**Retractable belly camera pan-tilt for FPV model aeroplanes**

**Who and why**
- Hobby pilots fly by a video camera under the belly. A fixed camera is torn off on grass landings.
- They need a mount that turns and tilts the camera in flight, and draws it into the fuselage for take-off and landing.
- They buy one at a time from a small maker and repair it themselves.

**Market**
- 300 a year.
- A cheap product: price decides most sales.

**Must fit**
- Camera: 26 x 26 mm body, M2 thread in each side, up to 15 g.
- Fuselage bay: 130 long, 75 wide, 90 mm high above the mounting face.
- Belly skin: up to 6 mm thick. Cut-out at most 75 x 60 mm.
- Supply: 5 V, 3 A. Control: 500 to 2500 µs servo pulses from the flight controller, three-contact plugs at 2.54 mm.

**Targets**
- Pan 90° each way; tilt from 5° up to 90° down.
- Looking level, lens centre at least 35 mm below the outer skin.
- Nothing more than 75 mm below the mounting face at any tilt.
- Stowed: nothing outside the skin, within 1 s of the command, from any camera direction.
- At most 100 g with camera, without leads.

**Duty**
- Camera out at 30 m/s; brief 3 g pulls, out or stowed.
- Motor vibration, dust and grass; dry-weather flying.
- Camera and motors replaceable with hand tools, without breaking any structural part.

**Maker**
- A small model-accessory workshop with a bench lathe, printers, a router and a laser. Local moulders, casters and sheet-metal shops take small orders; hobby wholesalers supply electrics and fasteners.

The designer's answer:

**What the air and the pull-out ask**

At 30 m/s the dynamic pressure is 0.5 × 1.2 × 30² = 540 Pa. A head of about 31 × 60 mm with a drag factor of 1.2 feels 540 × 0.00186 × 1.2 = 1.2 N. I expect about 66 g to move with a 15 g camera, centred some 51 mm from the retract axis. That is 0.066 × 9.81 × 0.051 = 0.033 N m at the worst angle, and 0.10 N m in a 3 g pull. These two loads size the retract drive.

**Getting the head through the belly**

A vertical slide is the first idea. The head hangs about 60 mm below the mounting face and its pan servo stands 25 mm above it. Lifted straight up, that reaches 85 mm of the 90 mm bay before any guide or lead is added. An arm of the reach I need, swung sideways, fails on width: the head sweeps a 93 mm radius and the bay is 75 mm wide.

So the arm swings lengthwise about a cross axis at the front, with the pan axis 54.5 mm behind it. At 70° up, the lowest point of the lens is about 15 mm above the mounting face. The arm's tail then stands 66.7 sin 70° + 3 cos 70° = 64 mm above the axis, or 74 mm above the mounting face.

The base is a fork, open at the rear where the head rises. Its 51 mm gap is centred on the pan axis. The yoke turns just below the base, in a belly cut-out that follows the fork. The outermost screw head within the skin's depth runs at 23.8 mm radius, which leaves 1.7 mm. The cut-out runs on behind the fork, to about 94 mm from the retract axis.

**Driving the arm directly**

A linkage locked over centre would hold the head without power, but it adds pins, links and adjustment to a cheap product. I screw the near arm plate straight to the servo horn instead. A 13 g metal-gear servo gives 0.18 N m at stall; I count a third, 0.06 N m, as steady.

In the airstream, drag lifts the arm with 1.2 × 0.0564 = 0.068 N m and its weight takes back about 0.029, so the servo holds 0.039 N m. The 3 g pull in mid-stroke asks 0.10 N m, which is over the steady figure and a little over half of stall. Whether the gears stand that is open; if not, a stronger servo is needed.

When the arm is down, a foot on each arm plate lands on the base and takes the weight off the gears. The axis lies only 8 mm above the base and the arm's nose sweeps 10 mm, so the base has two notches. A 4 mm nose radius keeps the nose 0.5 mm clear of the belly.

**Pan above tilt**

With pan above tilt, only a narrow yoke turns within the cut-out. Both axes use 9 g servos of 0.15 N m stall, 0.05 steady. Drag on the lens front, 26 mm from the pan axis, gives at most 1.2 × 0.026 = 0.031 N m. Drag on the camera, 21 mm below the tilt axis when it looks level, gives 0.025 N m.

The head hangs on the pan servo's spline, with no second bearing. The M2 centre screw carries an 8 mm washer that clamps the yoke plate to the horn, so the head stays on even if both horn screws work loose. Drag bends this joint with 1.2 × 0.040 = 0.048 N m, all of it borne by the servo's output bush. A separate bearing ring would relieve it, at the cost of parts and height; it must be added if the bush wears in test.

**One sheet for the whole frame**

Moulds for fifteen different pieces would never pay at 300 a year, and printing them takes machine hours for every set. Flat plates cut by laser from 2.4 mm ABS need no tooling. ABS also bonds with solvent and takes tapping screws in drilled 1.5 mm pilot holes.

The process asks for flat parts that lock together. The standard joint is two 2.8 mm tabs at 9.2 mm pitch with an M2 screw between them. A screw driven into the sheet's edge would leave (2.4 − 2)/2 = 0.2 mm of wall, so each runs into a lock nut in a T-slot. A clamp force of 60 N on two ledges of 0.85 × 2.4 mm gives 15 MPa, against some 40 MPa at yield. How much of it creep leaves has to be tested.

Vibration calls for locking everywhere. Liquid threadlocker cracks ABS, so the screws outside the T-slots that need locking come with a nylon patch.

**The idle side of each hinge**

Retract and tilt are each driven on one side only. On the other side a turned brass bush of 3.1 mm runs in a 3.2 mm hole in the outer of two plates. Its screw clamps the inner plate between the bush and the head of a brass insert, while the outer plate keeps 0.5 mm of float each way. Tightening the screw therefore cannot bind the hinge.

**Leads that survive the swing**

The tilt and camera leads leave the rear of the head and rise in a free loop, which gives length for the whole pan. They join the pan lead under a tie, pass through a 13 × 6 mm window in the arm's cross plate, and are tied to a lug about 15 mm ahead of the retract axis. On the way they cross close above that axis, so the swing slackens them a little and does not stretch them. The window also passes the 7.9 × 2.7 mm plugs. Beyond the lug the leads hang free, and the builder must run them forward inside the bay.

**Building and repairing it**

- Bond the two bracket plies and the pivot cheek into the base, then fit the retract servo from above.
- Build the far half of the arm with deck, pan servo and cross plate. Hang it on its pivot, then add the near plate with its horn.
- Fit the yoke to the pan spline while its centre screw can be reached. With the servo at 1500 µs, turn the yoke straight on its horn, then tighten the two horn screws and the centre screw.
- Build the cradle round the tilt servo, hang it on the near cheek, and close it with the far cheek, which is screwed for this reason.
- Slide the camera in from the front, fit its two side screws, and tie the leads.

Every servo comes out in the reverse order. Reaching the pan servo means taking off the cradle and yoke first. The bracket, pivot cheek, near yoke cheek and tilt bracket are bonded, so breaking one of those costs a sub-assembly.

**Check against the brief**

- Bay: met. About 112 of 130 mm long in the swing, 64 of 75 wide, and about 77 of 90 high with the lead loop.
- Cut-out: met, about 65 × 51 of 75 × 60 mm. A 6 mm skin clears the turning yoke.
- Lens 35 mm below the skin: met, 40 mm under a 6 mm skin.
- 75 mm below the mounting face: met, 60 mm looking level and about 66 mm at the worst tilt.
- Tilt range: missed as drawn. The camera droops 2° in its cradle, so it looks from 3° up to 92° down; it must be set level on its side screws to get the full range with 500 to 2500 µs pulses. Pan range: not shown. It takes the servo's whole 180°, and the 20-tooth spline centres the yoke only to within 9°, which with round screw holes could leave 90 − 9 = 81° to one side. The two horn-screw holes in the yoke plate are therefore arcs, so that the yoke can be set straight by up to 9° either way on its horn, which gives 81 + 9 = 90°; whether the screws then hold it there under vibration has to be tested. That the servo gives its whole 180° is also still to be tested; if it falls short, another servo is needed. A channel with shorter pulses gives less pan.
- Stowed inside the skin within 1 s: met on paper. The controller allows 0.5 s to centre the head, then 70° at 600°/s takes 0.12 s unloaded. The head strikes the fork if pan is about 30° off centre, so the controller must enforce this order.
- Mass: met by estimate, 66 g moving + 23 g fixed = 89 of 100 g with a 15 g camera.
- Camera: met only at its nominal size. The cradle is 26 mm between faces, with no allowance, so an oversize body must spring the plates; its cross plates must be widened by the body's tolerance.
- Supply and plugs: met. All three servos stalled take (0.8 + 0.7 + 0.7) × 5/4.8 = 2.3 of 3 A, and the leads end in three-contact 2.54 mm plugs.
- 30 m/s: met for steady flight, 0.039 of 0.06 N m. In a push-over with no weight on the arm it is 0.068 N m for a moment, over that figure and still to be tested.
- 3 g: to be tested. Stowed it asks about 0.07 N m, over the steady figure; if the arm sags, it needs a latch.
- Vibration, dust and grass: to be tested. The frame and leads are open.
- Repair with hand tools: met for camera and servos. The cable ties round the moving leads are cut and replaced.
- Volume: not shown. Six sets of 16 plates a week need no tooling, but the hours have to be timed. Price: not costed, which must be done before release.

The weakness still open is that there is no latch. Without power, only gear friction keeps the head stowed. Either a latch is added, or the buyers must be asked whether they accept that.

design.py (build123d, millimetres) builds the pieces and their assembly, and ends with product, the parts list, where each made piece names the folder of its shop programs. Its other words: bodies: what moves as one, the first standing still; joins: how the copies of a body hold; joints: a tree, each at 0 in the pose drawn; after: joints that move first; flexible: thin and springy; stops: copies that meet at the end of a range; cables: drawn only; order: each copy with the way it comes from, and how far; show: about six seconds of the product at work; stands: false if it is held, hung or bolted down; mounted: what a wall, door or bench holds; in_place: wound, tied or threaded where it sits; yearly: how many are made in a year; spec: the ratings, loads, sizes and flows of such a product; drives: what moves each axis; tools: tool points with their payload. Part 1 of 2:

FILE: design.py
"""Retractable FPV camera pan-tilt: laser-cut ABS plates, three micro servos and a cube camera."""

from math import acos, atan2, cos, hypot, sin

from build123d import *


# Sheet and its joints: two tabs, with an M2 screw between them that runs into a lock nut in a T-slot
SHEET = 2.4  # 3/32 inch haircell ABS
PLAY = 0.2  # of a tab in its slot
TAB = 2.8
TAB_PITCH = 9.2
TAB_LEAD = 0.3  # chamfer on a tab's tip
BOND_TAB = 5  # tabs that are cemented into the base
CORNER = 1  # radius of plain corners
M2, M2_PITCH = 2, 0.4
M2_CLEAR = 2.2
FRAME_SCREW = 8  # length
NUT_FLATS, NUT_HEIGHT = 4, 1.6  # ISO 4032 M2
LOCK_NUT_HEIGHT = 2.8  # M2 nylon-insert nut of the DIN 985 pattern
NUT_SEAT = FRAME_SCREW - SHEET - LOCK_NUT_HEIGHT - 2 * M2_PITCH  # from the plate's edge to the nut, so that two threads pass its ring
NUT_SLOT = NUT_FLATS - 0.1  # the nut is pushed in corner first, and the slot holds it by its flats

# Axes: x runs rearward from the retract axis, and heights count from it
AXIS_Z = 80  # the retract axis above the floor
PAN_X = 54.5
TILT_X, TILT_Z = 56.8, -35.4

# Micro servo, 23 x 12.2 size: z = 0 is the underside of the ears, and the output points to +z
SERVO_LENGTH, SERVO_WIDTH = 23, 12.2
SERVO_DOWN, SERVO_UP = 15, 7
RETRACT_DOWN = 18.5  # the deeper case of a 13 g metal-gear servo
SERVO_AXIS = 5.7  # from the end where the lead leaves
SERVO_MID = SERVO_AXIS - SERVO_LENGTH / 2
SERVO_BEVEL, SERVO_STEP = (5, 1.7), (2.2, 2.8)  # of the bottom cover; the lead leaves in the step, and folds into it to pass a window
SERVO_COVER, SERVO_CAP = 4.5, 3.5  # the seams: above the bottom, and above the ears' underside
CASE_WELL, CASE_WELL_DEPTH = 2.2, SERVO_STEP[1]  # for the case screws
EAR_SPAN, EAR_PITCH, EAR_THICK, EAR_HOLE = 32.5, 28, 2.5, 2.1
EAR_X = (SERVO_MID - EAR_PITCH / 2, SERVO_MID + EAR_PITCH / 2)
EAR_RIB, EAR_RIB_THICK, EAR_RIB_Y = (2.4, 3), 0.8, 4.6  # reach and height of the ribs that brace each ear
COLLAR, COLLAR_TOP = 11.6, 11
GEAR_COVER, GEAR_X, GEAR_PIN = 5.6, -6.3, 1.8
SPLINE, SPLINE_ROOT, SPLINE_TEETH, SPLINE_TOP = 4, 3.6, 20, 14.3
LEAD_X, LEAD_RISE = 4.3, 3.5  # where the lead leaves the case, from the output's axis and from the bottom
WIRE = 1.1
WINDOW_PLAY = 0.5
EAR_SCREW, PILOT = (2, 7), 1.5  # the servos' tapping screws, all driven from the output side: diameter, length and pilot hole

# Horns: z = 0 is the face that lies on the plate
HORN_FACE = 15.4  # above the servo's ears
HUB, HUB_DOWN, HUB_UP = 6, 3.5, 2.3  # the hub's upper end is the pilot in the plate
HUB_BORE, HUB_FLOOR = 4.4, -0.1
HORN_THICK, HORN_TIP = 1.8, 2.3
HORN_HOLES = (-7, 7)
PAN_HORN_HOLES = (-9, 9)  # the screws' points pass outside the pan servo's gear pin
PAN_HORN_TURN = 180 / SPLINE_TEETH  # half a tooth: the yoke is set straight by up to this angle either way on its horn
TILT_HORN_HOLES = (7.5, 12.5)
HORN_CLEAR = 2.4
SPLINE_SCREW = 5
# The head hangs on the pan servo's spline screw: its wide washer clamps the yoke plate to the horn, and the horn's two screws, in arcs, pass on the torque by their grip
YOKE_SCREW = 8
WASHER, WASHER_BORE, WASHER_THICK = 8, 2.7, 0.8  # DIN 9021 M2.5
HORN_SCREW = (2, 6)  # thread-forming, so that the nylon grips them; their points stand above the horn

# Idler pivots: the screw clamps the inner plate between the head of a brass insert and a flanged bush, and the outer plate runs on the bush
PIVOT_HOLE, PIVOT_FLOAT = 3.2, 0.5  # the outer plate floats this far each way along the bush
FLANGE, FLANGE_THICK, BUSH_LEAD = 6, 0.5, 0.2
BUSH, BUSH_BORE, BUSH_LENGTH = PIVOT_HOLE - 0.1, 2.1, FLANGE_THICK + SHEET + 2 * PIVOT_FLOAT
PIVOT_GAP = FLANGE_THICK + PIVOT_FLOAT  # between the two plates
INSERT_KNURL, INSERT_LENGTH = 3.5, 3  # headed heat-set M2, put in from the plate's inner face
INSERT_HEAD, INSERT_HEAD_THICK = 4.8, 0.7  # its shank ends 0.1 short of the outer face
INSERT_HOLE = INSERT_KNURL - 0.4  # drilled; the knurl melts its way in
INSERT_TEETH, INSERT_ROOT = 18, 2.9
SHORT_SCREW = 6

# Arm
ARM_HALF = 18  # to the inner faces of the side plates, which take the retract servo and its horn between them
ARM_NOSE, ARM_TAIL, ARM_EDGE = -10, 66.7, -4.7
NOSE_ROUND = 4  # keeps the noses above the base's underside, and off the belly, when the arm is up
BASE_TOP = -8  # the feet land here
ARM_OUTLINE = [  # x, z, radius
    (ARM_NOSE, ARM_EDGE, NOSE_ROUND), (12, ARM_EDGE, 0.5), (13, BASE_TOP, 0.5), (21.5, BASE_TOP, 0.5), (23, ARM_EDGE, 1),
    (ARM_TAIL, ARM_EDGE, 2.5), (ARM_TAIL, 3, 2.5), (27, 20.2, 2), (21.2, 20.2, 2), (-3.6, 4.7, 2), (ARM_NOSE, 3.8, 3.5)]
CROSS_X, CROSS_Z, CROSS_HEIGHT = 23.8, 12.3, 13
CROSS_WINDOW, CROSS_WINDOW_Z = (6, 13), 1  # the leads and their plugs pass here
DECK_Z = 0.4  # middle of the sheet
DECK_SCREWS = (-15.9, 4.3)  # from the pan axis
DECK_ENDS = (-23, 12)

# Base: a fork, open at the rear for the head
BASE_FRONT, BASE_REAR, BASE_HALF, BASE_CORNER = -10.5, 67, 32, 7
FORK_HALF, FORK_CORNER = 25.5, 8
FORK_X = PAN_X - FORK_HALF  # the yoke turns freely in a belly up to 6 thick that is cut to the fork's outline
NOTCH_X, NOTCH_Y = 3.5, (ARM_HALF - 4.5, ARM_HALF + 5)  # the arm's noses dip through here
BELLY_HOLE, BELLY_X, BELLY_Y = 2.4, (6, 63), (BASE_HALF + FORK_HALF) / 2  # M2 clearance
BRACKET_REAR, BRACKET_TOP = 24.5, 4.5
BRACKET_TABS, BRACKET_PLIES = (-5.5, 18.5), 2  # two like plates, cemented face to face
BRACKET_Y = HORN_FACE - ARM_HALF  # the face under the retract servo's ears
POST_FOOT, POST_TABS, POST_TIP = (4.5, 23.5), (9, 19), 4.5  # the far pivot's cheek
POST_Y = ARM_HALF + SHEET + PIVOT_GAP
LUG_FRONT, LUG_Z, LUG_HEIGHT = -18, -2, 7  # the pivot cheek's lug, to which the leads are tied
LUG_SLOT = (1.8, 3)

# Cradle: its sizes count from the tilt axis
CRADLE_HALF = 13  # takes a 26 mm FPV camera
TIP = 3.7  # radius round the tilt axis
CRADLE_FRONT, CRADLE_REAR, CRADLE_TOP, CRADLE_BOTTOM = -24.8, 7.7, 13.6, -35.3
CRADLE_NECK, NOTCH_FRONT, NOTCH_FLOOR = -8.7, -1.9, -11.7
CRADLE_OUTLINE = [  # x, z, radius
    (CRADLE_FRONT, CRADLE_TOP, 2), (CRADLE_FRONT, -6, 2), (-4.7, CRADLE_BOTTOM, 1.5), (3.9, CRADLE_BOTTOM, 1),
    (CRADLE_REAR, -25.5, 3), (CRADLE_REAR, NOTCH_FLOOR, 2.5), (NOTCH_FRONT, NOTCH_FLOOR, 4.5), (NOTCH_FRONT, -TIP, 1.5),
    (0, -TIP, 0), (0, TIP, 0), (-4.5, TIP, 2), (CRADLE_NECK, 9.3, 2), (CRADLE_NECK, CRADLE_TOP, 2)]
COLLAR_SEAT, COLLAR_LOBE = COLLAR + 0.3, 8.2  # the far plate's bore for the servo's collar, and its radius round it
TOP_X, TOP_Z, TOP_LENGTH = -16.9, 10.4, 15.2
BACK_X, BACK_Z, BACK_HEIGHT = 4.9, -19.4, 14.4
BACK_SCOOP = (23, 3.4)  # width and depth of the dip in its upper edge, under the camera's lead
BACK_WINDOW = (5, 9)  # reaches the camera's menu socket
TILT_EARS_Y = 4.4  # underside of the tilt servo's ears
HANGER_ENDS, HANGER_BEVEL = (-23.8, 10.5), 3.2  # the tilt servo's bracket
HANGER_Y = TILT_EARS_Y - SHEET

# Yoke
YOKE_LENGTH, YOKE_FAR_LENGTH, YOKE_TAB, CHEEK_RISE = 16, 14, 7.5, 1.9
YOKE_TOP = DECK_Z - SHEET / 2 - HORN_FACE
YOKE_NEAR, YOKE_FAR = -CRADLE_HALF - SHEET - PIVOT_GAP, TILT_EARS_Y + HORN_FACE  # inner faces of the cheeks
HORN_CHEEK_TIP, YOKE_TAB_PITCH = 5.5, 7.6  # the far cheek is screwed on, so that the cradle comes out

# Camera, 26 mm size with an M12 x 0.5 lens: sizes count from its side screws, and the lens looks to -x
CAMERA_X, CAMERA_Z, CAMERA_DROOP = -0.6, -21, 2  # the droop is set by hand and held by the two screws
CAMERA, CAMERA_FRONT, CAMERA_BACK, CAMERA_THREAD = 2 * CRADLE_HALF, -4.3, 2.8, 4.5
CAMERA_NOSE, CAMERA_NOSE_D, CAMERA_ROUND = -16.6, 16.2, 1.7
CAMERA_FLARE = [(-14.5, 8.2), (-9.8, 9.7), (-6, 12.8)]  # x, radius
CAMERA_LEAD, CAMERA_SOCKET = 1.5, (CAMERA_BACK, -2, 11.4)
LENS_THREAD, LENS_PITCH, LENS_SEAT = 12, 0.5, -9
LENS_FRONT, LENS_RING, LENS_RING_WIDTH, LENS_BARREL, LENS_FLUTES = -28, 15.2, 3.4, 12.6, 6
LOCK_RING, LOCK_RING_X, LOCK_RING_WIDTH, LOCK_KNURLS = 15.8, -18.6, 1.4, 30
GLASS, GLASS_RIM, GLASS_SEAT, GLASS_LIP = 10, 1.2, 2.2, 0.6

# Cable ties and plugs
BUNDLE_WIDTH = 3 * WIRE + CAMERA_LEAD + 0.3
TIE_WIDTH, TIE_THICK, TIE_HEAD, TIE_TAIL = 1.9, 0.8, (3.2, 3.4, 2.9), 3
TIE_PITCH, TIE_TEETH = 0.7, 3  # of the ratchet on the tail
PLUG, PLUG_PITCH = (7.9, 14, 2.7), 2.54  # JR servo plug


# ---------------------------------------------------------------- sketches that plates share

def rounded(corners):
    """A polygon through (x, y, radius) corners."""
    with BuildSketch() as shape:
        points = [c[:2] for c in corners]
        turning = sum(a[0] * b[1] - a[1] * b[0] for a, b in zip(points, points[1:] + points[:1]))
        Polygon(*(points if turning > 0 else points[::-1]), align=None)
        for x, y, radius in corners:
            if radius:
                fillet(shape.vertices().sort_by_distance((x, y, 0))[0], radius)
    return shape.sketch


def panel(x0, x1, y0, y1):
    return rounded([(x0, y0, 0), (x1, y0, 0), (x1, y1, 0), (x0, y1, 0)])


def tangent(x, y, radius, side):
    """The corner where a line from (x, y) touches a circle about the origin."""
    angle = atan2(y, x) + side * acos(radius / hypot(x, y))
    return radius * cos(angle), radius * sin(angle), 0


def tab(width):
    """A tab that stands on y = 0, with a lead-in at its tip."""
    with BuildSketch() as shape:
        Rectangle(width, SHEET, align=(Align.CENTER, Align.MIN))
        chamfer(shape.vertices().group_by(Axis.Y)[-1], TAB_LEAD)
    return shape.sketch


def slot(width, plies=1):
    """The slot for a tab of that width, along x."""
    with BuildSketch() as shape:
        Rectangle(width + PLAY, plies * SHEET + PLAY)
    return shape.sketch


def t_slot():
    """The room for a frame screw and its lock nut, below an edge on y = 0."""
    with BuildSketch() as shape:
        Rectangle(M2_CLEAR, FRAME_SCREW - SHEET + 0.7, align=(Align.CENTER, Align.MAX))
        with Locations((0, -NUT_SEAT)):
            Rectangle(NUT_SLOT, LOCK_NUT_HEIGHT + 0.25, align=(Align.CENTER, Align.MAX))
    return shape.sketch


def joint_holes(pitch=TAB_PITCH):
    """A side plate's share of a joint along x: two slots and the screw's hole."""
    with BuildSketch() as shape:
        Circle(M2_CLEAR / 2)
        with GridLocations(pitch, 0, 2, 1):
            add(slot(TAB))
    return shape.sketch


def cross_plate(x0, x1, half, screws):
    """A plate between two side plates at y = -half and half, with two tabs and a T-slot at each screw."""
    edges = [Location((x, side * half), 90 - 90 * side) for x in screws for side in (-1, 1)]
    with BuildSketch() as shape:
        add(panel(x0, x1, -half, half))
        with Locations(*edges):
            with GridLocations(TAB_PITCH, 0, 2, 1):
                add(tab(TAB))
            add(t_slot(), mode=Mode.SUBTRACT)
    return shape.sketch


def servo_window(way=1):
    """The window for a 23 x 12.2 micro servo whose lead points along way."""
    x, half = (SERVO_LENGTH + WINDOW_PLAY) / 2, (SERVO_WIDTH + WINDOW_PLAY) / 2
    return panel(way * SERVO_MID - x, way * SERVO_MID + x, -half, half)


def horn_holes(holes):
    """The seat of a horn along x: its hub and its screws."""
    with BuildSketch() as shape:
        Circle((HUB + PLAY) / 2)
        with Locations(*[(x, 0) for x in holes]):
            Circle(HORN_CLEAR / 2)
    return shape.sketch


def horn_arc(reach, turn):
    """The arc for a horn's screw, so that the plate can be set by up to turn degrees either way on the horn."""
    def at(radius, angle, across=0):
        return Vector(radius, across).rotate(Axis.Z, angle)

    half = HORN_CLEAR / 2
    inner, outer = reach - half, reach + half
    with BuildSketch() as shape:
        with BuildLine():
            ThreePointArc(at(outer, -turn), at(outer, 0), at(outer, turn))
            ThreePointArc(at(outer, turn), at(reach, turn, half), at(inner, turn))
            ThreePointArc(at(inner, turn), at(inner, 0), at(inner, -turn))
            ThreePointArc(at(inner, -turn), at(reach, -turn, -half), at(outer, -turn))
        make_face()
    return shape.sketch


def arm_side():
    with BuildSketch() as shape:
        add(rounded(ARM_OUTLINE))
        with Locations(Location((CROSS_X, CROSS_Z), 90), *[(PAN_X + x, DECK_Z) for x in DECK_SCREWS]):
            add(joint_holes(), mode=Mode.SUBTRACT)
    return shape.sketch


def cradle_side(lobe):
    with BuildSketch() as shape:
        add(rounded(CRADLE_OUTLINE))
        Circle(lobe)
        with Locations((TOP_X, TOP_Z)):
            add(joint_holes(), mode=Mode.SUBTRACT)
        with Locations(Location((BACK_X, BACK_Z), 90)):
            add(joint_holes(), mode=Mode.SUBTRACT)
        with Locations((CAMERA_X, CAMERA_Z)):
            Circle(M2_CLEAR / 2, mode=Mode.SUBTRACT)
    return shape.sketch


def yoke_cheek(length, tip, joint):
    """A cheek about the tilt axis, tapering from its joint with the yoke plate to its tip."""
    middle, plate_top = PAN_X - TILT_X, YOKE_TOP - TILT_Z
    front, rear = middle - length / 2, middle + length / 2
    top, knee = plate_top + CHEEK_RISE, plate_top - SHEET
    with BuildSketch() as shape:
        add(rounded([(rear, top, 0.3), (front, top, 0.3), (front, knee, 3), tangent(front, knee, tip, 1),
                     tangent(rear, knee, tip, -1), (rear, knee, 3)]))
        Circle(tip)
        with Locations((middle, plate_top - SHEET / 2)):
            add(joint, mode=Mode.SUBTRACT)
    return shape.sketch


# ---------------------------------------------------------------- base

def make_base_plate():
    with BuildPart() as part:
        with BuildSketch():
            inner, outer = NOTCH_Y
            half = [(BASE_FRONT, inner, CORNER), (NOTCH_X, inner, CORNER), (NOTCH_X, outer, CORNER), (BASE_FRONT, outer, CORNER),
                    (BASE_FRONT, BASE_HALF, BASE_CORNER), (BASE_REAR, BASE_HALF, CORNER), (BASE_REAR, FORK_HALF, CORNER),
                    (FORK_X, FORK_HALF, FORK_CORNER)]
            add(rounded(half + [(x, -y, radius) for x, y, radius in reversed(half)]))
            with Locations(*[(x, BRACKET_Y + BRACKET_PLIES * SHEET / 2) for x in BRACKET_TABS]):
                add(slot(BOND_TAB, BRACKET_PLIES), mode=Mode.SUBTRACT)
            with Locations(*[(x, POST_Y + SHEET / 2) for x in POST_TABS]):
                add(slot(BOND_TAB), mode=Mode.SUBTRACT)
        extrude(amount=SHEET)
        with Locations(*[(x, side * BELLY_Y, SHEET) for x in BELLY_X for side in (-1, 1)]):
            Hole(BELLY_HOLE / 2)
    return part.part


def make_retract_bracket():
    with BuildPart() as part:
        with BuildSketch():
            add(rounded([(BASE_FRONT, BASE_TOP, 0), (BRACKET_REAR, BASE_TOP, 0), (BRACKET_REAR, BRACKET_TOP, 2), (BASE_FRONT, BRACKET_TOP, 2)]))
            add(servo_window(-1), mode=Mode.SUBTRACT)
            with Locations(*[Location((x, BASE_TOP), 180) for x in BRACKET_TABS]):
                add(tab(BOND_TAB))
        extrude(amount=SHEET)
        with Locations(*[(-x, 0, SHEET) for x in EAR_X]):
            Hole(PILOT / 2)
    return part.part


def make_pivot_cheek():
    (front, rear), low, high = POST_FOOT, LUG_Z - LUG_HEIGHT / 2, LUG_Z + LUG_HEIGHT / 2
    root = LUG_FRONT + BUNDLE_WIDTH + 2 * LUG_SLOT[0]
    with BuildPart() as part:
        with BuildSketch():
            add(rounded([(front, BASE_TOP, 0), (rear, BASE_TOP, 0), (rear, ARM_EDGE, CORNER), tangent(rear, ARM_EDGE, POST_TIP, 1),
                         tangent(root, high, POST_TIP, -1), (root, high, 3), (LUG_FRONT, high, CORNER), (LUG_FRONT, low, CORNER), (front - 2, low, 2)]))
            Circle(POST_TIP)
            with Locations(*[Location((x, BASE_TOP), 180) for x in POST_TABS]):
                add(tab(BOND_TAB))
            with Locations((LUG_FRONT + BUNDLE_WIDTH, LUG_Z)):
                Rectangle(*LUG_SLOT, align=(Align.MIN, Align.CENTER), mode=Mode.SUBTRACT)
        extrude(amount=SHEET)
        Hole(PIVOT_HOLE / 2)
    return part.part


def make_pivot_bush():
    with BuildPart() as part:
        with BuildSketch(Plane.XZ):
            Polygon((BUSH_BORE / 2, 0), (FLANGE / 2, 0), (FLANGE / 2, FLANGE_THICK), (BUSH / 2, FLANGE_THICK),
                    (BUSH / 2, BUSH_LENGTH), (BUSH_BORE / 2, BUSH_LENGTH), align=None)
        revolve(axis=Axis.Z)
        chamfer(part.edges().filter_by(GeomType.CIRCLE).group_by(Axis.Z)[-1].sort_by(SortBy.RADIUS)[-1], BUSH_LEAD)
    return part.part


# ---------------------------------------------------------------- arm

def make_near_arm_plate():
    with BuildPart() as part:
        with BuildSketch():
            add(arm_side())
            add(horn_holes(HORN_HOLES), mode=Mode.SUBTRACT)
        extrude(amount=SHEET)
    return part.part


def make_far_arm_plate():
    with BuildPart() as part:
        extrude(arm_side(), amount=SHEET)
        Hole(INSERT_HOLE / 2)  # for the pivot's insert
    return part.part


def make_arm_cross_plate():
    with BuildPart() as part:
        with BuildSketch():
            add(cross_plate(-CROSS_HEIGHT / 2, CROSS_HEIGHT / 2, ARM_HALF, [0]))
            with Locations((CROSS_WINDOW_Z, 0)):
                RectangleRounded(*CROSS_WINDOW, 2, mode=Mode.SUBTRACT)
        extrude(amount=SHEET)
    return part.part


def make_pan_deck():
    with BuildPart() as part:
        with BuildSketch():
            add(cross_plate(*DECK_ENDS, ARM_HALF, DECK_SCREWS))
            add(servo_window(), mode=Mode.SUBTRACT)
        extrude(amount=SHEET)
        with Locations(*[(x, 0, SHEET) for x in EAR_X]):
            Hole(PILOT / 2)
    return part.part


# ---------------------------------------------------------------- yoke

def make_yoke_plate():
    with BuildPart() as part:
        with BuildSketch():
            Polygon((-YOKE_LENGTH / 2, YOKE_NEAR), (YOKE_LENGTH / 2, YOKE_NEAR), (YOKE_FAR_LENGTH / 2, YOKE_FAR), (-YOKE_FAR_LENGTH / 2, YOKE_FAR), align=None)
            with Locations(Location((0, YOKE_NEAR), 180)):
                add(tab(YOKE_TAB))
            with Locations((0, YOKE_FAR)):
                with GridLocations(YOKE_TAB_PITCH, 0, 2, 1):
                    add(tab(TAB))
                add(t_slot(), mode=Mode.SUBTRACT)
            Circle((HUB + PLAY) / 2, mode=Mode.SUBTRACT)
            for side in (-1, 1):
                add(horn_arc(PAN_HORN_HOLES[1], PAN_HORN_TURN), rotation=90 * side, mode=Mode.SUBTRACT)
        extrude(amount=SHEET)
    return part.part


def make_near_yoke_cheek():
    with BuildPart() as part:
        extrude(yoke_cheek(YOKE_LENGTH, TIP, slot(YOKE_TAB)), amount=SHEET)
        Hole(PIVOT_HOLE / 2)
    return part.part


def make_far_yoke_cheek():
    with BuildPart() as part:
        with BuildSketch():
            add(yoke_cheek(YOKE_FAR_LENGTH, HORN_CHEEK_TIP, joint_holes(YOKE_TAB_PITCH)))
            add(horn_holes(TILT_HORN_HOLES), rotation=90, mode=Mode.SUBTRACT)
        extrude(amount=SHEET)
    return part.part


# ---------------------------------------------------------------- cradle

def make_near_cradle_plate():
    with BuildPart() as part:
        extrude(cradle_side(TIP), amount=SHEET)
        Hole(INSERT_HOLE / 2)  # for the pivot's insert
    return part.part


def make_far_cradle_plate():
    with BuildPart() as part:
        with BuildSketch():
            add(cradle_side(COLLAR_LOBE))
            Circle(COLLAR_SEAT / 2, mode=Mode.SUBTRACT)  # seats the tilt servo's collar
            with Locations((GEAR_X, 0)):
                Circle((GEAR_COVER + 2 * WINDOW_PLAY) / 2, mode=Mode.SUBTRACT)
        extrude(amount=SHEET)
    return part.part


def make_cradle_top_plate():
    with BuildPart() as part:
        with BuildSketch():
            add(cross_plate(-TOP_LENGTH / 2, TOP_LENGTH / 2, CRADLE_HALF, [0]))
            with Locations((0, HANGER_Y + SHEET / 2)), GridLocations(TAB_PITCH, 0, 2, 1):
                add(slot(TAB), mode=Mode.SUBTRACT)
        extrude(amount=SHEET)
    return part.part


def make_cradle_back_plate():
    top, half, depth = BACK_HEIGHT / 2, BACK_SCOOP[0] / 2, BACK_SCOOP[1]
    with BuildPart() as part:
        with BuildSketch():
            add(cross_plate(-top, top, CRADLE_HALF, [0]))
            add(rounded([(top, -half, 0), (top, half, 0), (top - depth, half - depth, 3), (top - depth, depth - half, 3)]), mode=Mode.SUBTRACT)
            with Locations((CAMERA_Z - BACK_Z, 0)):
                RectangleRounded(*BACK_WINDOW, CORNER, mode=Mode.SUBTRACT)
        extrude(amount=SHEET)
    return part.part


def make_tilt_bracket():
    (front, rear), low, top = HANGER_ENDS, -SERVO_WIDTH / 2, TOP_Z - SHEET / 2
    with BuildPart() as part:
        with BuildSketch():
            add(rounded([(front, low, CORNER), (rear, low, 0.5), (rear, top - HANGER_BEVEL, CORNER), (rear - HANGER_BEVEL, top, CORNER), (front, top, 0)]))
            add(servo_window(), mode=Mode.SUBTRACT)
            with Locations((TOP_X, top)), GridLocations(TAB_PITCH, 0, 2, 1):
                add(tab(TAB))
        extrude(amount=SHEET)
        with Locations(*[(x, 0, SHEET) for x in EAR_X]):
            Hole(PILOT / 2)
    return part.part


# ---------------------------------------------------------------- bought: servos and horns

def toothed(tips, root, teeth):
    """The section of a spline or a straight knurl."""
    with BuildSketch() as shape:
        Polygon(*[Vector((tips, root)[k % 2] / 2, 0).rotate(Axis.Z, 180 * k / teeth) for k in range(2 * teeth)], align=None)
    return shape.sketch


def spline(grow=0):
    """The section of the output's spline."""
    return toothed(SPLINE + 2 * grow, SPLINE_ROOT + 2 * grow, SPLINE_TEETH)


def servo_case(down, gear_pin):
    with BuildPart() as case:
        with BuildSketch(Plane.XY.offset(-down)), Locations((SERVO_MID, 0)):
            RectangleRounded(SERVO_LENGTH, SERVO_WIDTH, 0.6)
        extrude(amount=down + SERVO_UP)
        with BuildSketch(Plane.XZ), Locations((SERVO_AXIS, -down)):
            Polygon((-SERVO_BEVEL[0], 0), (0, 0), (0, SERVO_STEP[1]), (-SERVO_STEP[0], SERVO_STEP[1]), (-SERVO_STEP[0], SERVO_BEVEL[1]), align=None)
        extrude(amount=SERVO_WIDTH, both=True, mode=Mode.SUBTRACT)
        for z in (SERVO_COVER - down, SERVO_CAP):  # between bottom cover, middle and gear cap
            with BuildSketch(Plane.XY.offset(z)), Locations((SERVO_MID, 0)):
                Rectangle(SERVO_LENGTH + 1, SERVO_WIDTH + 1)
                RectangleRounded(SERVO_LENGTH - 0.4, SERVO_WIDTH - 0.4, 0.4, mode=Mode.SUBTRACT)
            extrude(amount=0.2, mode=Mode.SUBTRACT)
        with BuildSketch(), Locations((SERVO_MID, 0)):
            RectangleRounded(EAR_SPAN, SERVO_WIDTH, 1)
            with GridLocations(EAR_PITCH, 0, 2, 1):
                Circle(EAR_HOLE / 2, mode=Mode.SUBTRACT)
        extrude(amount=EAR_THICK)
        with BuildSketch(Plane.XZ.offset(-EAR_RIB_Y), Plane.XZ.offset(EAR_RIB_Y)), Locations((SERVO_MID, EAR_THICK)):
            wall, (reach, height) = SERVO_LENGTH / 2, EAR_RIB
            Polygon((-wall - reach, 0), (wall + reach, 0), (wall, height), (-wall, height), align=None)
        extrude(amount=EAR_RIB_THICK / 2, both=True)
        with BuildSketch(Plane.XY.offset(SERVO_UP)):
            Circle(COLLAR / 2)
            with Locations((GEAR_X, 0)):
                Circle(GEAR_COVER / 2)
        extrude(amount=COLLAR_TOP - SERVO_UP)
        if gear_pin:
            with Locations((GEAR_X, 0, COLLAR_TOP)):
                Cylinder(GEAR_PIN / 2, 1)  # boss of the gear pin
        with Locations((0, 0, COLLAR_TOP)):
            Hole(SPLINE / 2, SERVO_UP / 2)  # the output's bush
        with Locations((SERVO_MID, 0, -down)), GridLocations(SERVO_LENGTH - 3.4, SERVO_WIDTH - 3.4, 2, 2):
            Cylinder(CASE_WELL / 2, CASE_WELL_DEPTH, align=(Align.CENTER, Align.CENTER, Align.MIN), mode=Mode.SUBTRACT)
            with Locations((0, 0, CASE_WELL_DEPTH - 0.4)):  # the four case screws' heads
                Cylinder(CASE_WELL / 2 - 0.2, 0.8)
                Box(1.2, 0.3, 0.8, mode=Mode.SUBTRACT)
                Box(0.3, 1.2, 0.8, mode=Mode.SUBTRACT)
        with Locations((SERVO_AXIS, 0, LEAD_RISE - down)):
            Box(2 * SERVO_STEP[0], 3 * WIRE + 0.4, WIRE + 0.5, mode=Mode.SUBTRACT)
    return case.part


def make_retract_servo_case():
    return servo_case(RETRACT_DOWN, gear_pin=False)


def make_head_servo_case():
    return servo_case(SERVO_DOWN, gear_pin=True)


def make_servo_output():
    with BuildPart() as output:
        with BuildSketch(Plane.XY.offset(COLLAR_TOP - SERVO_UP / 2 + 0.05)):
            Circle(SPLINE / 2 - 0.03)
        extrude(amount=SERVO_UP / 2 + 0.15)
        with BuildSketch(Plane.XY.offset(COLLAR_TOP + 0.2)):
            add(spline())
        extrude(amount=SPLINE_TOP - COLLAR_TOP - 0.2)
        with BuildSketch(Plane.XZ), Locations((SPLINE / 2, SPLINE_TOP)):
            Rectangle(0.45, 0.45, rotation=45)
        revolve(axis=Axis.Z, mode=Mode.SUBTRACT)  # lead-in
        with Locations((0, 0, SPLINE_TOP)):
            Hole(M2 / 2, SPLINE_SCREW)
    return output.part


def horn(holes, bore):
    with BuildPart() as part:
        with BuildSketch(Plane.XY.offset(-HUB_DOWN)):
            Circle(HUB / 2)
        extrude(amount=HUB_DOWN + HUB_UP)
        chamfer(part.edges().group_by(Axis.Z)[-1], 0.2)
        with BuildSketch():
            for reach in {max(holes), min(*holes, 0)} - {0}:
                add(rounded([(0, -HUB / 2 + 0.1, 0), (reach, -HORN_TIP, 0), (reach, HORN_TIP, 0), (0, HUB / 2 - 0.1, 0)]))
                with Locations((reach, 0)):
                    Circle(HORN_TIP)
        extrude(amount=-HORN_THICK)
        with BuildSketch(Plane.XY.offset(SPLINE_TOP - HORN_FACE)):
            add(spline(0.01))
        extrude(amount=-HUB_DOWN, mode=Mode.SUBTRACT)
        with Locations((0, 0, HUB_UP)):
            CounterBoreHole(M2_CLEAR / 2, HUB_BORE / 2, HUB_UP - HUB_FLOOR)
        with Locations(*[(x, 0) for x in holes]):
            Hole(bore / 2)  # the horn's own small holes, opened by the fitter
    return part.part


def make_double_horn():
    return horn(HORN_HOLES, M2)


def make_pan_horn():
    return horn(PAN_HORN_HOLES, PILOT)


def make_single_horn():
    return horn(TILT_HORN_HOLES, M2)


# ---------------------------------------------------------------- bought: camera

def make_camera_body():
    with BuildPart() as body:
        with BuildSketch(Plane.YZ.offset(CAMERA_FRONT)):
            RectangleRounded(CAMERA, CAMERA, 2.5)
        extrude(amount=CAMERA_BACK - CAMERA_FRONT)
        chamfer(body.faces().sort_by(Axis.X)[0].edges(), 0.5)
        fillet(body.faces().sort_by(Axis.X)[-1].edges(), CAMERA_ROUND)
        with BuildSketch():
            with BuildLine():
                Polyline(CAMERA_FLARE[-1], (CAMERA_FRONT + 1, CAMERA_FLARE[-1][1]), (CAMERA_FRONT + 1, 0), (LENS_SEAT, 0), (LENS_SEAT, LENS_THREAD / 2),
                         (CAMERA_NOSE, LENS_THREAD / 2), (CAMERA_NOSE, CAMERA_NOSE_D / 2), CAMERA_FLARE[0])
                ThreePointArc(*CAMERA_FLARE)
            make_face()
        revolve(axis=Axis.X)
        with Locations(Plane.XZ.offset(CAMERA / 2), Plane.XZ.reverse().offset(CAMERA / 2)):
            Hole(M2 / 2, CAMERA_THREAD)
        with Locations(CAMERA_SOCKET):
            Box(2, 4, CAMERA_LEAD + 0.3, mode=Mode.SUBTRACT)
        with Locations((CAMERA_BACK, 0, 0)):
            Box(6, 4.4, 3.2, mode=Mode.SUBTRACT)  # menu socket
    return body.part


def make_camera_lens():
    ring_back, lock_back, lip = LENS_FRONT + LENS_RING_WIDTH, LOCK_RING_X + LOCK_RING_WIDTH, LENS_FRONT + GLASS_RIM
    with BuildPart() as lens:
        with BuildSketch():
            add(rounded([
                (LENS_FRONT + GLASS_SEAT, 0, 0), (LENS_FRONT + GLASS_SEAT, GLASS / 2, 0), (lip, GLASS / 2, 0), (lip, GLASS / 2 - GLASS_LIP, 0),
                (LENS_FRONT, LENS_RING / 2 - 1.2, 0),
                (LENS_FRONT, LENS_RING / 2, 0.5), (ring_back, LENS_RING / 2, 0.5), (ring_back, LENS_BARREL / 2, 0), (LOCK_RING_X, LENS_BARREL / 2, 0),
                (LOCK_RING_X, LOCK_RING / 2, 0), (lock_back, LOCK_RING / 2, 0), (lock_back, LENS_BARREL / 2 + 1, 0), (CAMERA_NOSE, LENS_BARREL / 2 + 1, 0),
                (CAMERA_NOSE, LENS_THREAD / 2, 0), (LENS_SEAT - 1, LENS_THREAD / 2, 0), (LENS_SEAT - 1, 0, 0)]))
        revolve(axis=Axis.X)
        with BuildSketch(Plane.YZ.offset(LENS_FRONT)), PolarLocations(LENS_RING / 2 + 2.6, LENS_FLUTES):
            Circle(3)
        extrude(amount=LENS_RING_WIDTH, mode=Mode.SUBTRACT)  # finger flutes
        with BuildSketch(Plane.YZ.offset(LOCK_RING_X)), PolarLocations(LOCK_RING / 2, LOCK_KNURLS):
            Rectangle(0.45, 0.45, rotation=45)
        extrude(amount=LOCK_RING_WIDTH, mode=Mode.SUBTRACT)
    return lens.part


def make_lens_glass():
    seat, rim = LENS_FRONT + GLASS_SEAT, (LENS_FRONT + GLASS_RIM, GLASS / 2 - GLASS_LIP)
    with BuildPart() as glass:
        with BuildSketch():
            with BuildLine():
                Polyline(rim, (rim[0], GLASS / 2), (seat, GLASS / 2), (seat, 0), (LENS_FRONT + 0.1, 0))
                TangentArc((LENS_FRONT + 0.1, 0), rim, tangent=(0, 1))
            make_face()
        revolve(axis=Axis.X)
    return glass.part


# ---------------------------------------------------------------- bought: small parts

def pan_head_screw(d, length, head, height, point):
    """A cross-recessed pan-head screw; point is the length and the end diameter of its taper."""
    with BuildPart() as screw:
        with BuildSketch(Plane.XZ):
            with BuildLine():
                Polyline((0.3 * head, height), (0, height), (0, -length), (point[1] / 2, -length), (d / 2, point[0] - length), (d / 2, 0),
                         (head / 2, 0), (head / 2, 0.45 * height))
                TangentArc((head / 2, 0.45 * height), (0.3 * head, height), tangent=(0, 1))
            make_face()
        revolve(axis=Axis.Z)
        for plane in (Plane.XZ, Plane.YZ):
            with BuildSketch(plane), Locations((0, height)):
                Trapezoid(0.55 * head, 0.7 * height, 55, rotation=180, align=(Align.CENTER, Align.MIN))
            extrude(amount=0.06 * head, both=True, mode=Mode.SUBTRACT)
    return screw.part


def machine_screw(length):
    return pan_head_screw(M2, length, 4, 1.6, (0.24, 1.5))  # ISO 7045


def tapping_screw(d, length):
    return pan_head_screw(d, length, 1.9 * d, 0.83 * d, (0.8 * d, 0.2 * d))


def make_frame_screw():
    return machine_screw(FRAME_SCREW)


def make_short_screw():
    return machine_screw(SHORT_SCREW)


def make_spline_screw():
    return machine_screw(SPLINE_SCREW)


def make_yoke_screw():
    return machine_screw(YOKE_SCREW)


def make_yoke_washer():
    with BuildPart() as washer:
        with BuildSketch():
            Circle(WASHER / 2)
            Circle(WASHER_BORE / 2, mode=Mode.SUBTRACT)
        extrude(amount=WASHER_THICK)
    return washer.part


def make_horn_screw():
    return tapping_screw(*HORN_SCREW)


def make_ear_screw():
    return tapping_screw(*EAR_SCREW)


def make_horn_nut():
    with BuildPart() as nut:
        with BuildSketch():
            RegularPolygon(NUT_FLATS / 2, 6, major_radius=False)
            Circle(M2 / 2, mode=Mode.SUBTRACT)
        extrude(amount=NUT_HEIGHT)
    return nut.part


def make_lock_nut():
    with BuildPart() as nut:
        add(make_horn_nut())
        with BuildSketch(Plane.XY.offset(NUT_HEIGHT)):  # the collar with the nylon ring
            Circle(0.475 * NUT_FLATS)
            Circle(M2 / 2, mode=Mode.SUBTRACT)
        extrude(amount=LOCK_NUT_HEIGHT - NUT_HEIGHT)
        chamfer(nut.edges().group_by(Axis.Z)[-1].sort_by(SortBy.RADIUS)[-1], 0.3)
    return nut.part


def make_insert():
    """The head stands on z = 0, and the knurled shank points to -z."""
    with BuildPart() as insert:
        with BuildSketch():
            Circle(INSERT_HEAD / 2)
        extrude(amount=INSERT_HEAD_THICK)
        with BuildSketch():
            add(toothed(INSERT_KNURL, INSERT_ROOT, INSERT_TEETH))
        extrude(amount=INSERT_HEAD_THICK - INSERT_LENGTH)
        Hole(M2 / 2)
    return insert.part


def cable_tie(width, height, corner, tail):
    """Closed round a bundle that runs along x; head and tail stand toward +z."""
    head_z = height / 2 + TIE_THICK
    with BuildPart() as tie:
        with BuildSketch(Plane.YZ):
            RectangleRounded(width + 2 * TIE_THICK, height + 2 * TIE_THICK, corner + TIE_THICK)
            RectangleRounded(width, height, corner, mode=Mode.SUBTRACT)
        extrude(amount=TIE_WIDTH / 2, both=True)
        with BuildSketch(Plane.XY.offset(head_z)):
            RectangleRounded(*TIE_HEAD[:2], 0.4)
        extrude(amount=TIE_HEAD[2])
        if tail:
            with BuildSketch(Plane.XZ), Locations((0, head_z + TIE_HEAD[2])):
                Polygon((-TIE_WIDTH / 2, 0), (TIE_WIDTH / 2, 0), (TIE_WIDTH / 2, tail), (-TIE_WIDTH / 2, tail - 0.8), align=None)
            extrude(amount=TIE_THICK / 2, both=True)
            with Locations(*[(0, TIE_THICK / 2, head_z + TIE_HEAD[2] + (k + 0.5) * TIE_PITCH) for k in range(TIE_TEETH)]):
                Box(TIE_WIDTH - 0.6, 0.3, 0.3, rotation=(45, 0, 0), mode=Mode.SUBTRACT)
    return tie.part


def make_cable_tie():
    return cable_tie(BUNDLE_WIDTH, 2 * WIRE + 0.1, 0.5, TIE_TAIL)


def make_anchor_tie():
    """Round the three moving leads and the pivot cheek's lug, with its tail cut flush."""
    return cable_tie(BUNDLE_WIDTH + 0.1, 2 * WIRE + SHEET + 0.1, 0.15, 0)


def make_plug():
    """Lies on z = 0; the wires enter at y = 0 and the mouth looks to -y."""
    width, length, height = PLUG
    with BuildPart() as plug:
        Box(*PLUG, align=(Align.CENTER, Align.MAX, Align.MIN))
        chamfer(plug.edges().filter_by(Axis.Y).group_by(Axis.Z)[-1], 0.6)  # the key
        with Locations((0, -length, height / 2)), GridLocations(PLUG_PITCH, 0, 3, 1):
            Box(0.9, 12, 0.9, mode=Mode.SUBTRACT)
        with Locations((0, 0, height / 2)):
            Box(width - 1.6, 3, height - 1, mode=Mode.SUBTRACT)
    return plug.part


# ---------------------------------------------------------------- places

def upright(x, y, z):
    """A side plate whose far face lies at y."""
    return Location((x, y, AXIS_Z + z), (90, 0, 0))


def level(x, z):
    """A level plate whose middle lies at z."""
    return Location((x, 0, AXIS_Z + z - SHEET / 2))


def across(x, z):
    """An upright cross plate whose middle lies at x."""
    return Location((x + SHEET / 2, 0, AXIS_Z + z), (0, -90, 0))


def facing(x, y, z, side):
    """A screw or bush along y, with its head toward that side."""
    return Location((x, y, AXIS_Z + z), (-90 * side, 0, 0))


CROSS_AT, DECK_AT = across(CROSS_X, CROSS_Z), level(PAN_X, DECK_Z)
TOP_AT, BACK_AT = level(TILT_X + TOP_X, TILT_Z + TOP_Z), across(TILT_X + BACK_X, TILT_Z + BACK_Z)
CAMERA_AT = Location((TILT_X + CAMERA_X, 0, AXIS_Z + TILT_Z + CAMERA_Z), (0, -CAMERA_DROOP, 0))
RETRACT_SERVO = Location(Plane((0, BRACKET_Y, AXIS_Z), (-1, 0, 0), (0, -1, 0)))
PAN_SERVO = Location(Plane((PAN_X, 0, AXIS_Z + DECK_Z - SHEET / 2), (1, 0, 0), (0, 0, -1)))
TILT_SERVO = Location(Plane((TILT_X, TILT_EARS_Y, AXIS_Z + TILT_Z), (1, 0, 0), (0, 1, 0)))
SERVOS = [RETRACT_SERVO, PAN_SERVO, TILT_SERVO]
HORNS = [servo * Location((0, 0, HORN_FACE), turn) for servo, turn in zip(SERVOS, (0, 90, -90))]
PAN_HORN_SEATS = [HORNS[1] * Pos(x, 0, 0) for x in PAN_HORN_HOLES]
NUTTED_HORN_SEATS = [HORNS[0] * Pos(x, 0, 0) for x in HORN_HOLES] + [HORNS[2] * Pos(x, 0, 0) for x in TILT_HORN_HOLES]
WASHER_AT = HORNS[1] * Pos(0, 0, SHEET)
EARS = [servo * Pos(x, 0, EAR_THICK) for servo in SERVOS for x in EAR_X]
PIVOTS = [facing(0, ARM_HALF + SHEET, 0, 1), facing(TILT_X, -CRADLE_HALF - SHEET, TILT_Z, -1)]
CAMERA_SCREWS = [facing(TILT_X + CAMERA_X, side * (CRADLE_HALF + SHEET), TILT_Z + CAMERA_Z, side) for side in (1, -1)]
SEAMS = [(CROSS_AT, 0, ARM_HALF), *[(DECK_AT, x, ARM_HALF) for x in DECK_SCREWS], (TOP_AT, 0, CRADLE_HALF), (BACK_AT, 0, CRADLE_HALF)]
T_SLOTS = [*[at * Location((x, side * half, SHEET / 2), (-90 * side, 0, 0)) for side in (1, -1) for at, x, half in SEAMS],  # five far, five near
           facing(PAN_X, YOKE_FAR, YOKE_TOP - SHEET / 2, 1)]


# ---------------------------------------------------------------- leads

def station(body, point, way, width=(0, 1, 0)):
    """A place on a lead: its body, and a plane whose x is the way it runs and whose y lies across its wires."""
    x, y, z = point
    return body, Plane((x, y, AXIS_Z + z), way, Vector(way).cross(Vector(width)))


def outlet(body, servo, down, side, lean=0):
    """Where a lead leaves its servo, leaning by that angle toward the case's bottom."""
    return body, Plane(servo * Location((LEAD_X, 0, LEAD_RISE - down), (0, lean, 0)) * Rot(90 - 90 * side, 0, 0))


def shifted(stations, y, z=0):
    return [(body, Plane(plane.location * Pos(0, y, z))) for body, plane in stations]


def plugged(x, y):
    """A lead comes down to the floor and enters its plug, which lies at (x, y)."""
    low = PLUG[2] / 2 - AXIS_Z
    return [station("base", (x, y + 8, low + 9), (0, 0, -1), (-1, 0, 0)), station("base", (x, y - 1.5, low), (0, -1, 0), (-1, 0, 0))]


ANCHOR_X = LUG_FRONT + BUNDLE_WIDTH / 2
TRUNK = [  # pan, tilt and camera leads, from the tie above the arm to the tie on the pivot cheek's lug
    station("arm", (48, -4.5, 18.9), (-1, -0.1, -0.05)),
    station("arm", (36, -3.5, 18.8), (-1, 0.15, -0.1)),
    station("arm", (CROSS_X, 0.5, CROSS_Z + CROSS_WINDOW_Z + 0.8), (-1, 0.35, -0.25)),
    station("base", (-2.5, 12.5, 8), (-1, 0.3, -0.06)),
    station("base", (-11.8, 18, 5.9), (-1, 0.75, -0.85), (-0.3, 0.7, 0.95)),
    station("base", (ANCHOR_X, POST_Y - WIRE, LUG_Z), (0, 0, -1), (-1, 0, 0))]
LOOP = [  # the free loop behind the head; it swings out to the far side, which gives it the length for the whole pan
    station("yoke", (73.5, 7, -18.6), (0, 0, 1), (-0.15, 1, 0)),
    station("arm", (69, -2, -0.5), (-0.3, -0.65, 1), (-0.1, 1, 0.6)),
    station("arm", (60.3, -9.3, 12.4), (-1, -0.1, 0.9))]
PLUGS_AT = [(-49, -1), (-21, 7), (-30, 9), (-39, 12)]  # retract, pan, tilt, camera
RIBBON_Y, COAX_Y = -CAMERA_LEAD / 2, 1.5 * WIRE + 0.05  # side by side in the trunk
RETRACT_LEAD = [  # never moves, and is gripped in its case
    outlet("base", RETRACT_SERVO, RETRACT_DOWN, -1),
    station("base", (-12.5, 12.4, -3), (-1, 0, -0.9), (-0.67, 0, 0.75)),
    station("base", (-20.5, 12, -9.8), (-1, -0.1, -0.7), (-0.57, 0, 0.8)),
    station("base", (-39, 8, -21.5), (-0.8, -0.2, -1), (-1, 0, 0.8)),
    *plugged(*PLUGS_AT[0])]
PAN_LEAD = [
    outlet("arm", PAN_SERVO, SERVO_DOWN, -1, 50),
    station("arm", (61.5, 0, 16), (-0.1, -0.1, 1), (0.25, 1, 0)),
    station("arm", (55.8, -1.5, 20.7), (-1, -0.4, 0), (-0.25, 0.65, 0.7)),
    *shifted(TRUNK, RIBBON_Y, -WIRE / 2),
    station("base", (-23, 19, -25), (-0.15, 0, -1), (-1, 0, 0)),
    *plugged(*PLUGS_AT[1])]
TILT_LEAD = [
    outlet("cradle", TILT_SERVO, SERVO_DOWN, 1),
    station("cradle", (68.8, -3, -31.5), (0.5, 0.85, 0.9), (-0.75, 0.6, -0.1)),
    *LOOP,
    *shifted(TRUNK, RIBBON_Y, WIRE / 2),
    station("base", (-27, 21.5, -25), (-0.3, 0, -1), (-1, 0, 0)),
    *plugged(*PLUGS_AT[2])]
VIDEO_LEAD = [
    ("cradle", Plane(CAMERA_AT * Pos(CAMERA_SOCKET) * Pos(-1, 0, 0))),
    station("cradle", (66.3, -1.2, -39), (0.7, 0.2, 1)),
    station("cradle", (70.8, 1.8, -30), (0.35, 0.6, 1)),
    *shifted(LOOP, COAX_Y - RIBBON_Y, -0.5),
    *shifted(TRUNK, COAX_Y),
    station("base", (-31, 23.5, -25), (-0.3, 0, -1), (-1, 0, 0)),
    *plugged(*PLUGS_AT[3])]
TIE_AT = TRUNK[0][1].location * Rot(180, 0, 0)
ANCHOR_AT = TRUNK[-1][1].location * Pos(0, 0, SHEET / 2)


def cable(stations, d, colour):
    return {"d": d, "finish": f"{colour} plastic", "through": [[body, list(plane.origin), list(plane.x_dir)] for body, plane in stations]}


def ribbon(stations):
    """Ground, supply and signal, side by side."""
    return [cable(shifted(stations, k * WIRE), WIRE, colour) for k, colour in ((-1, "#4a2620"), (0, "#a3261e"), (1, "#e08a1e"))]

if __name__ == "__main__":
    head_servo_case, servo_output = make_head_servo_case(), make_servo_output()
    retract_bracket, pivot_bush, insert, plug = make_retract_bracket(), make_pivot_bush(), make_insert(), make_plug()
    frame_screw, short_screw, spline_screw = make_frame_screw(), make_short_screw(), make_spline_screw()
    horn_screw, ear_screw, lock_nut, horn_nut = make_horn_screw(), make_ear_screw(), make_lock_nut(), make_horn_nut()
    assembly = Compound(children=[
        level(0, BASE_TOP - SHEET / 2) * make_base_plate(),  # Base plate-1
        *[upright(0, BRACKET_Y + (ply + 1) * SHEET, 0) * retract_bracket for ply in range(BRACKET_PLIES)],  # Retract bracket
        upright(0, POST_Y + SHEET, 0) * make_pivot_cheek(),  # Pivot cheek-1
        upright(0, -ARM_HALF, 0) * make_near_arm_plate(),  # Near arm plate-1
        upright(0, ARM_HALF + SHEET, 0) * make_far_arm_plate(),  # Far arm plate-1
        CROSS_AT * make_arm_cross_plate(),  # Arm cross plate-1
        DECK_AT * make_pan_deck(),  # Pan deck-1
        level(PAN_X, YOKE_TOP - SHEET / 2) * make_yoke_plate(),  # Yoke plate-1
        upright(TILT_X, YOKE_NEAR, TILT_Z) * make_near_yoke_cheek(),  # Near yoke cheek-1
        upright(TILT_X, YOKE_FAR + SHEET, TILT_Z) * make_far_yoke_cheek(),  # Far yoke cheek-1
        upright(TILT_X, -CRADLE_HALF, TILT_Z) * make_near_cradle_plate(),  # Near cradle plate-1
        upright(TILT_X, CRADLE_HALF + SHEET, TILT_Z) * make_far_cradle_plate(),  # Far cradle plate-1
        TOP_AT * make_cradle_top_plate(),  # Cradle top plate-1
        BACK_AT * make_cradle_back_plate(),  # Cradle back plate-1
        upright(TILT_X, HANGER_Y + SHEET, TILT_Z) * make_tilt_bracket(),  # Tilt bracket-1
        *[at * pivot_bush for at in PIVOTS],  # Pivot bush
        RETRACT_SERVO * make_retract_servo_case(),  # Retract servo case-1
        RETRACT_SERVO * servo_output,  # Retract servo output-1
        *[at * head_servo_case for at in (PAN_SERVO, TILT_SERVO)],  # Head servo case
        *[at * servo_output for at in (PAN_SERVO, TILT_SERVO)],  # Head servo output
        HORNS[0] * make_double_horn(),  # Double horn-1
        HORNS[1] * make_pan_horn(),  # Pan horn-1
        HORNS[2] * make_single_horn(),  # Single horn-1
        CAMERA_AT * make_camera_body(),  # Camera body-1
        CAMERA_AT * make_camera_lens(),  # Camera lens-1
        CAMERA_AT * make_lens_glass(),  # Lens glass-1
        *[at * Pos(0, 0, SHEET) * frame_screw for at in T_SLOTS],  # Frame screw
        *[at * Pos(0, 0, -NUT_SEAT) * Rot(180, 0, 90) * lock_nut for at in T_SLOTS],  # Lock nut
        *[at * Pos(0, 0, -SHEET) * Rot(180, 0, 0) * insert for at in PIVOTS],  # Insert
        *[at * short_screw for at in [p * Pos(0, 0, BUSH_LENGTH) for p in PIVOTS] + CAMERA_SCREWS + [p * Pos(0, 0, SHEET) for p in NUTTED_HORN_SEATS]],  # Short screw
        *[at * Pos(0, 0, -HORN_THICK) * Rot(180, 0, 90) * horn_nut for at in NUTTED_HORN_SEATS],  # Horn nut
        *[at * Pos(0, 0, HUB_FLOOR) * spline_screw for at in (HORNS[0], HORNS[2])],  # Spline screw
        WASHER_AT * make_yoke_washer(),  # Yoke washer-1
        WASHER_AT * Pos(0, 0, WASHER_THICK) * make_yoke_screw(),  # Yoke screw-1
        *[at * Pos(0, 0, SHEET) * horn_screw for at in PAN_HORN_SEATS],  # Horn screw
        *[at * ear_screw for at in EARS],  # Ear screw
        TIE_AT * make_cable_tie(),  # Cable tie-1
        ANCHOR_AT * make_anchor_tie(),  # Anchor tie-1
        *[Pos(x, y, 0) * plug for x, y in PLUGS_AT],  # Plug
    ])


# ---------------------------------------------------------------- product

def copies(name, *numbers):
    return [f"{name}-{n}" for n in numbers]


def put(names, way, travel=20):
    return {"put": names, "from": way, "travel": travel}


def thread(d, pitch, start, end, male=False):
    return {"male": male, "d": d, "pitch": pitch, "from": start, "to": end}


def servo_pieces(name, sold_as, gears, finish, case_grams, output_grams):
    return {f"{name} case": {"bought": sold_as, "material": "PA6-GF30", "finish": DARK, "grams": case_grams},
            f"{name} output": {"bought": sold_as, "material": gears, "finish": finish, "grams": output_grams,
                               "threads": [thread(M2, M2_PITCH, [0, 0, SPLINE_TOP], [0, 0, SPLINE_TOP - SPLINE_SCREW])]}}


def horn_piece(arms, tapped):
    return {"bought": f"servo horn, {arms}, 20-tooth spline, nylon", "material": "PA6", "finish": PALE, "grams": 0.3,
            "threads": [thread(M2, M2_PITCH, [x, 0, 0], [x, 0, -HORN_THICK]) for x in tapped]}


def bolts(*numbers):
    return copies("Frame screw", *numbers) + copies("Lock nut", *numbers)


def bolted(number, nut_way, screw_way):
    """A nut goes into its T-slot, and its screw follows at once."""
    return [put(copies("Lock nut", number), nut_way, 30), put(copies("Frame screw", number), screw_way)]


def drive(joint, name, number, stall, seconds):
    """A direct drive at 4.8 V: a third of its stall torque steadily, and 60 degrees in so many seconds."""
    return {"joint": joint, "by": [f"{name} case-{number}", f"{name} output-{number}"], "rated": round(stall / 3, 3), "peak": stall,
            "speed": round(60 / seconds), "brake": False}


NEAR, FAR, ABOVE, BELOW, FRONT, REAR = [0, -1, 0], [0, 1, 0], [0, 0, 1], [0, 0, -1], [-1, 0, 0], [1, 0, 0]
BLACK, DARK, PALE = "#1e1f24 plastic", "#17181d plastic", "#d8d6d0 plastic"
PLATES = ["Base plate", "Retract bracket", "Pivot cheek", "Near arm plate", "Far arm plate", "Arm cross plate", "Pan deck", "Yoke plate", "Near yoke cheek",
          "Far yoke cheek", "Near cradle plate", "Far cradle plate", "Cradle top plate", "Cradle back plate", "Tilt bracket"]
TRAVEL = "180 deg over 500 to 2500 us"
CAMERA_NAME = "FPV camera 26 x 26 with M12 lens, 5 V 70 mA"
CAMERA_PARTS = ["Camera body-1", "Camera lens-1", "Lens glass-1"]

product = {
    "name": "Retractable FPV camera pan-tilt",
    "yearly": 300,
    "pieces": {
        **{name: {"folder": name.lower().replace(" ", "_"), "material": "ABS", "finish": BLACK} for name in PLATES},
        "Pivot bush": {"folder": "pivot_bush", "material": "brass C360", "finish": "brass"},
        **servo_pieces("Retract servo", f"hobby servo micro 13 g, 23 x 12.2, metal gears, {TRAVEL}, 4.8 V 0.8 A, 0.18 N m", "brass", "brass", 12.4, 0.6),
        **servo_pieces("Head servo", f"hobby servo micro 9 g, 23 x 12.2, plastic gears, {TRAVEL}, 4.8 V 0.7 A, 0.15 N m", "POM", PALE, 8.8, 0.2),
        "Double horn": horn_piece("two arms", HORN_HOLES),
        "Pan horn": horn_piece("two arms with pilot holes", ()),
        "Single horn": horn_piece("one arm", TILT_HORN_HOLES),
        # The camera's side threads are brass inserts in its housing, and its lens is black anodised
        "Camera body": {"bought": CAMERA_NAME, "material": "ABS", "finish": DARK, "grams": 7.5,
                        "threads": [thread(LENS_THREAD, LENS_PITCH, [CAMERA_NOSE, 0, 0], [LENS_SEAT, 0, 0]),
                                    *[thread(M2, M2_PITCH, [0, side * CAMERA / 2, 0], [0, side * (CAMERA / 2 - CAMERA_THREAD), 0]) for side in (-1, 1)]]},
        "Camera lens": {"bought": CAMERA_NAME, "material": "aluminium", "finish": "#121215 paint", "grams": 4,
                        "threads": [thread(LENS_THREAD, LENS_PITCH, [CAMERA_NOSE, 0, 0], [LENS_SEAT - 1, 0, 0], male=True)]},
        "Lens glass": {"bought": CAMERA_NAME, "material": "glass", "finish": "clear", "grams": 0.5},
        # Frame screws are tightened to 0.025 N m over the lock nut's own drag: 60 N, or 15 MPa on the T-slot's ledges
        "Frame screw": {"bought": f"ISO7045 M2x{FRAME_SCREW}", "finish": "blackened steel"},
        # Short, spline and yoke screws are bought with a nylon locking patch, since liquid threadlocker cracks ABS
        "Short screw": {"bought": f"ISO7045 M2x{SHORT_SCREW}", "finish": "blackened steel"},
        "Spline screw": {"bought": f"ISO7045 M2x{SPLINE_SCREW}", "finish": "blackened steel"},
        "Yoke screw": {"bought": f"ISO7045 M2x{YOKE_SCREW}", "finish": "blackened steel"},
        "Yoke washer": {"bought": f"large washer DIN 9021 M2.5, {WASHER} x {WASHER_THICK}", "material": "steel", "finish": "blackened steel", "grams": 0.3},
        # Horn and ear screws are driven until they seat, with 0.05 N m at most
        "Horn screw": {"bought": "TAPPING {}x{}".format(*HORN_SCREW), "finish": "blackened steel"},
        "Ear screw": {"bought": "TAPPING {}x{}".format(*EAR_SCREW), "finish": "blackened steel"},
        "Lock nut": {"bought": f"nylon-insert lock nut M2, DIN 985 pattern, {NUT_FLATS} across flats, {LOCK_NUT_HEIGHT} high", "material": "steel",
                     "finish": "zinc steel", "grams": 0.2, "threads": [thread(M2, M2_PITCH, [0, 0, 0], [0, 0, LOCK_NUT_HEIGHT])]},
        "Horn nut": {"bought": "ISO4032 M2", "finish": "blackened steel"},  # jams against the thread in the nylon horn
        "Insert": {"bought": f"headed heat-set insert M2 x {INSERT_LENGTH}, knurl {INSERT_KNURL}, head {INSERT_HEAD}", "material": "brass", "finish": "brass",
                   "grams": 0.2, "threads": [thread(M2, M2_PITCH, [0, 0, INSERT_HEAD_THICK - INSERT_LENGTH], [0, 0, INSERT_HEAD_THICK])]},
        **{name: {"bought": "miniature cable tie 1.9 x 71, nylon", "material": "PA66", "finish": "black plastic", "grams": 0.1, "flexible": True}
           for name in ("Cable tie", "Anchor tie")},
        "Plug": {"bought": "JR servo plug, 3 contacts at 2.54 mm, 3 A", "material": "PA66", "finish": "black plastic", "grams": 0.4},
    },
    "bodies": {
        "base": ["Base plate-1", *copies("Retract bracket", 1, 2), "Pivot cheek-1", "Retract servo case-1", *copies("Ear screw", 1, 2), "Anchor tie-1",
                 *copies("Plug", 1, 2, 3, 4)],
        "arm": ["Near arm plate-1", "Far arm plate-1", "Arm cross plate-1", "Pan deck-1", "Retract servo output-1", "Double horn-1", "Spline screw-1",
                "Head servo case-1", "Pivot bush-1", "Insert-1", "Cable tie-1", *copies("Short screw", 1, 5, 6), *copies("Horn nut", 1, 2),
                *copies("Ear screw", 3, 4), *bolts(1, 2, 3, 6, 7, 8)],
        "yoke": ["Yoke plate-1", "Near yoke cheek-1", "Far yoke cheek-1", "Pan horn-1", "Single horn-1", *copies("Head servo output", 1, 2),
                 "Yoke screw-1", "Yoke washer-1", "Spline screw-2", *copies("Horn screw", 1, 2), *copies("Short screw", 7, 8), *copies("Horn nut", 3, 4),
                 *bolts(11)],
        "cradle": ["Near cradle plate-1", "Far cradle plate-1", "Cradle top plate-1", "Cradle back plate-1", "Tilt bracket-1", "Head servo case-2",
                   "Pivot bush-2", "Insert-2", *CAMERA_PARTS, *copies("Short screw", 2, 3, 4), *copies("Ear screw", 5, 6), *bolts(4, 5, 9, 10)],
    },
    "joins": [
        # Solvent cement on tabs and shoulders
        ["Retract bracket-1", "Base plate-1", "glue"], ["Retract bracket-2", "Base plate-1", "glue"], ["Retract bracket-2", "Retract bracket-1", "glue"],
        ["Pivot cheek-1", "Base plate-1", "glue"], ["Tilt bracket-1", "Cradle top plate-1", "glue"], ["Near yoke cheek-1", "Yoke plate-1", "glue"],
        # The knurled inserts are melted in with a hot tip until their heads seat
        ["Insert-1", "Far arm plate-1", "press"], ["Insert-2", "Near cradle plate-1", "press"]],
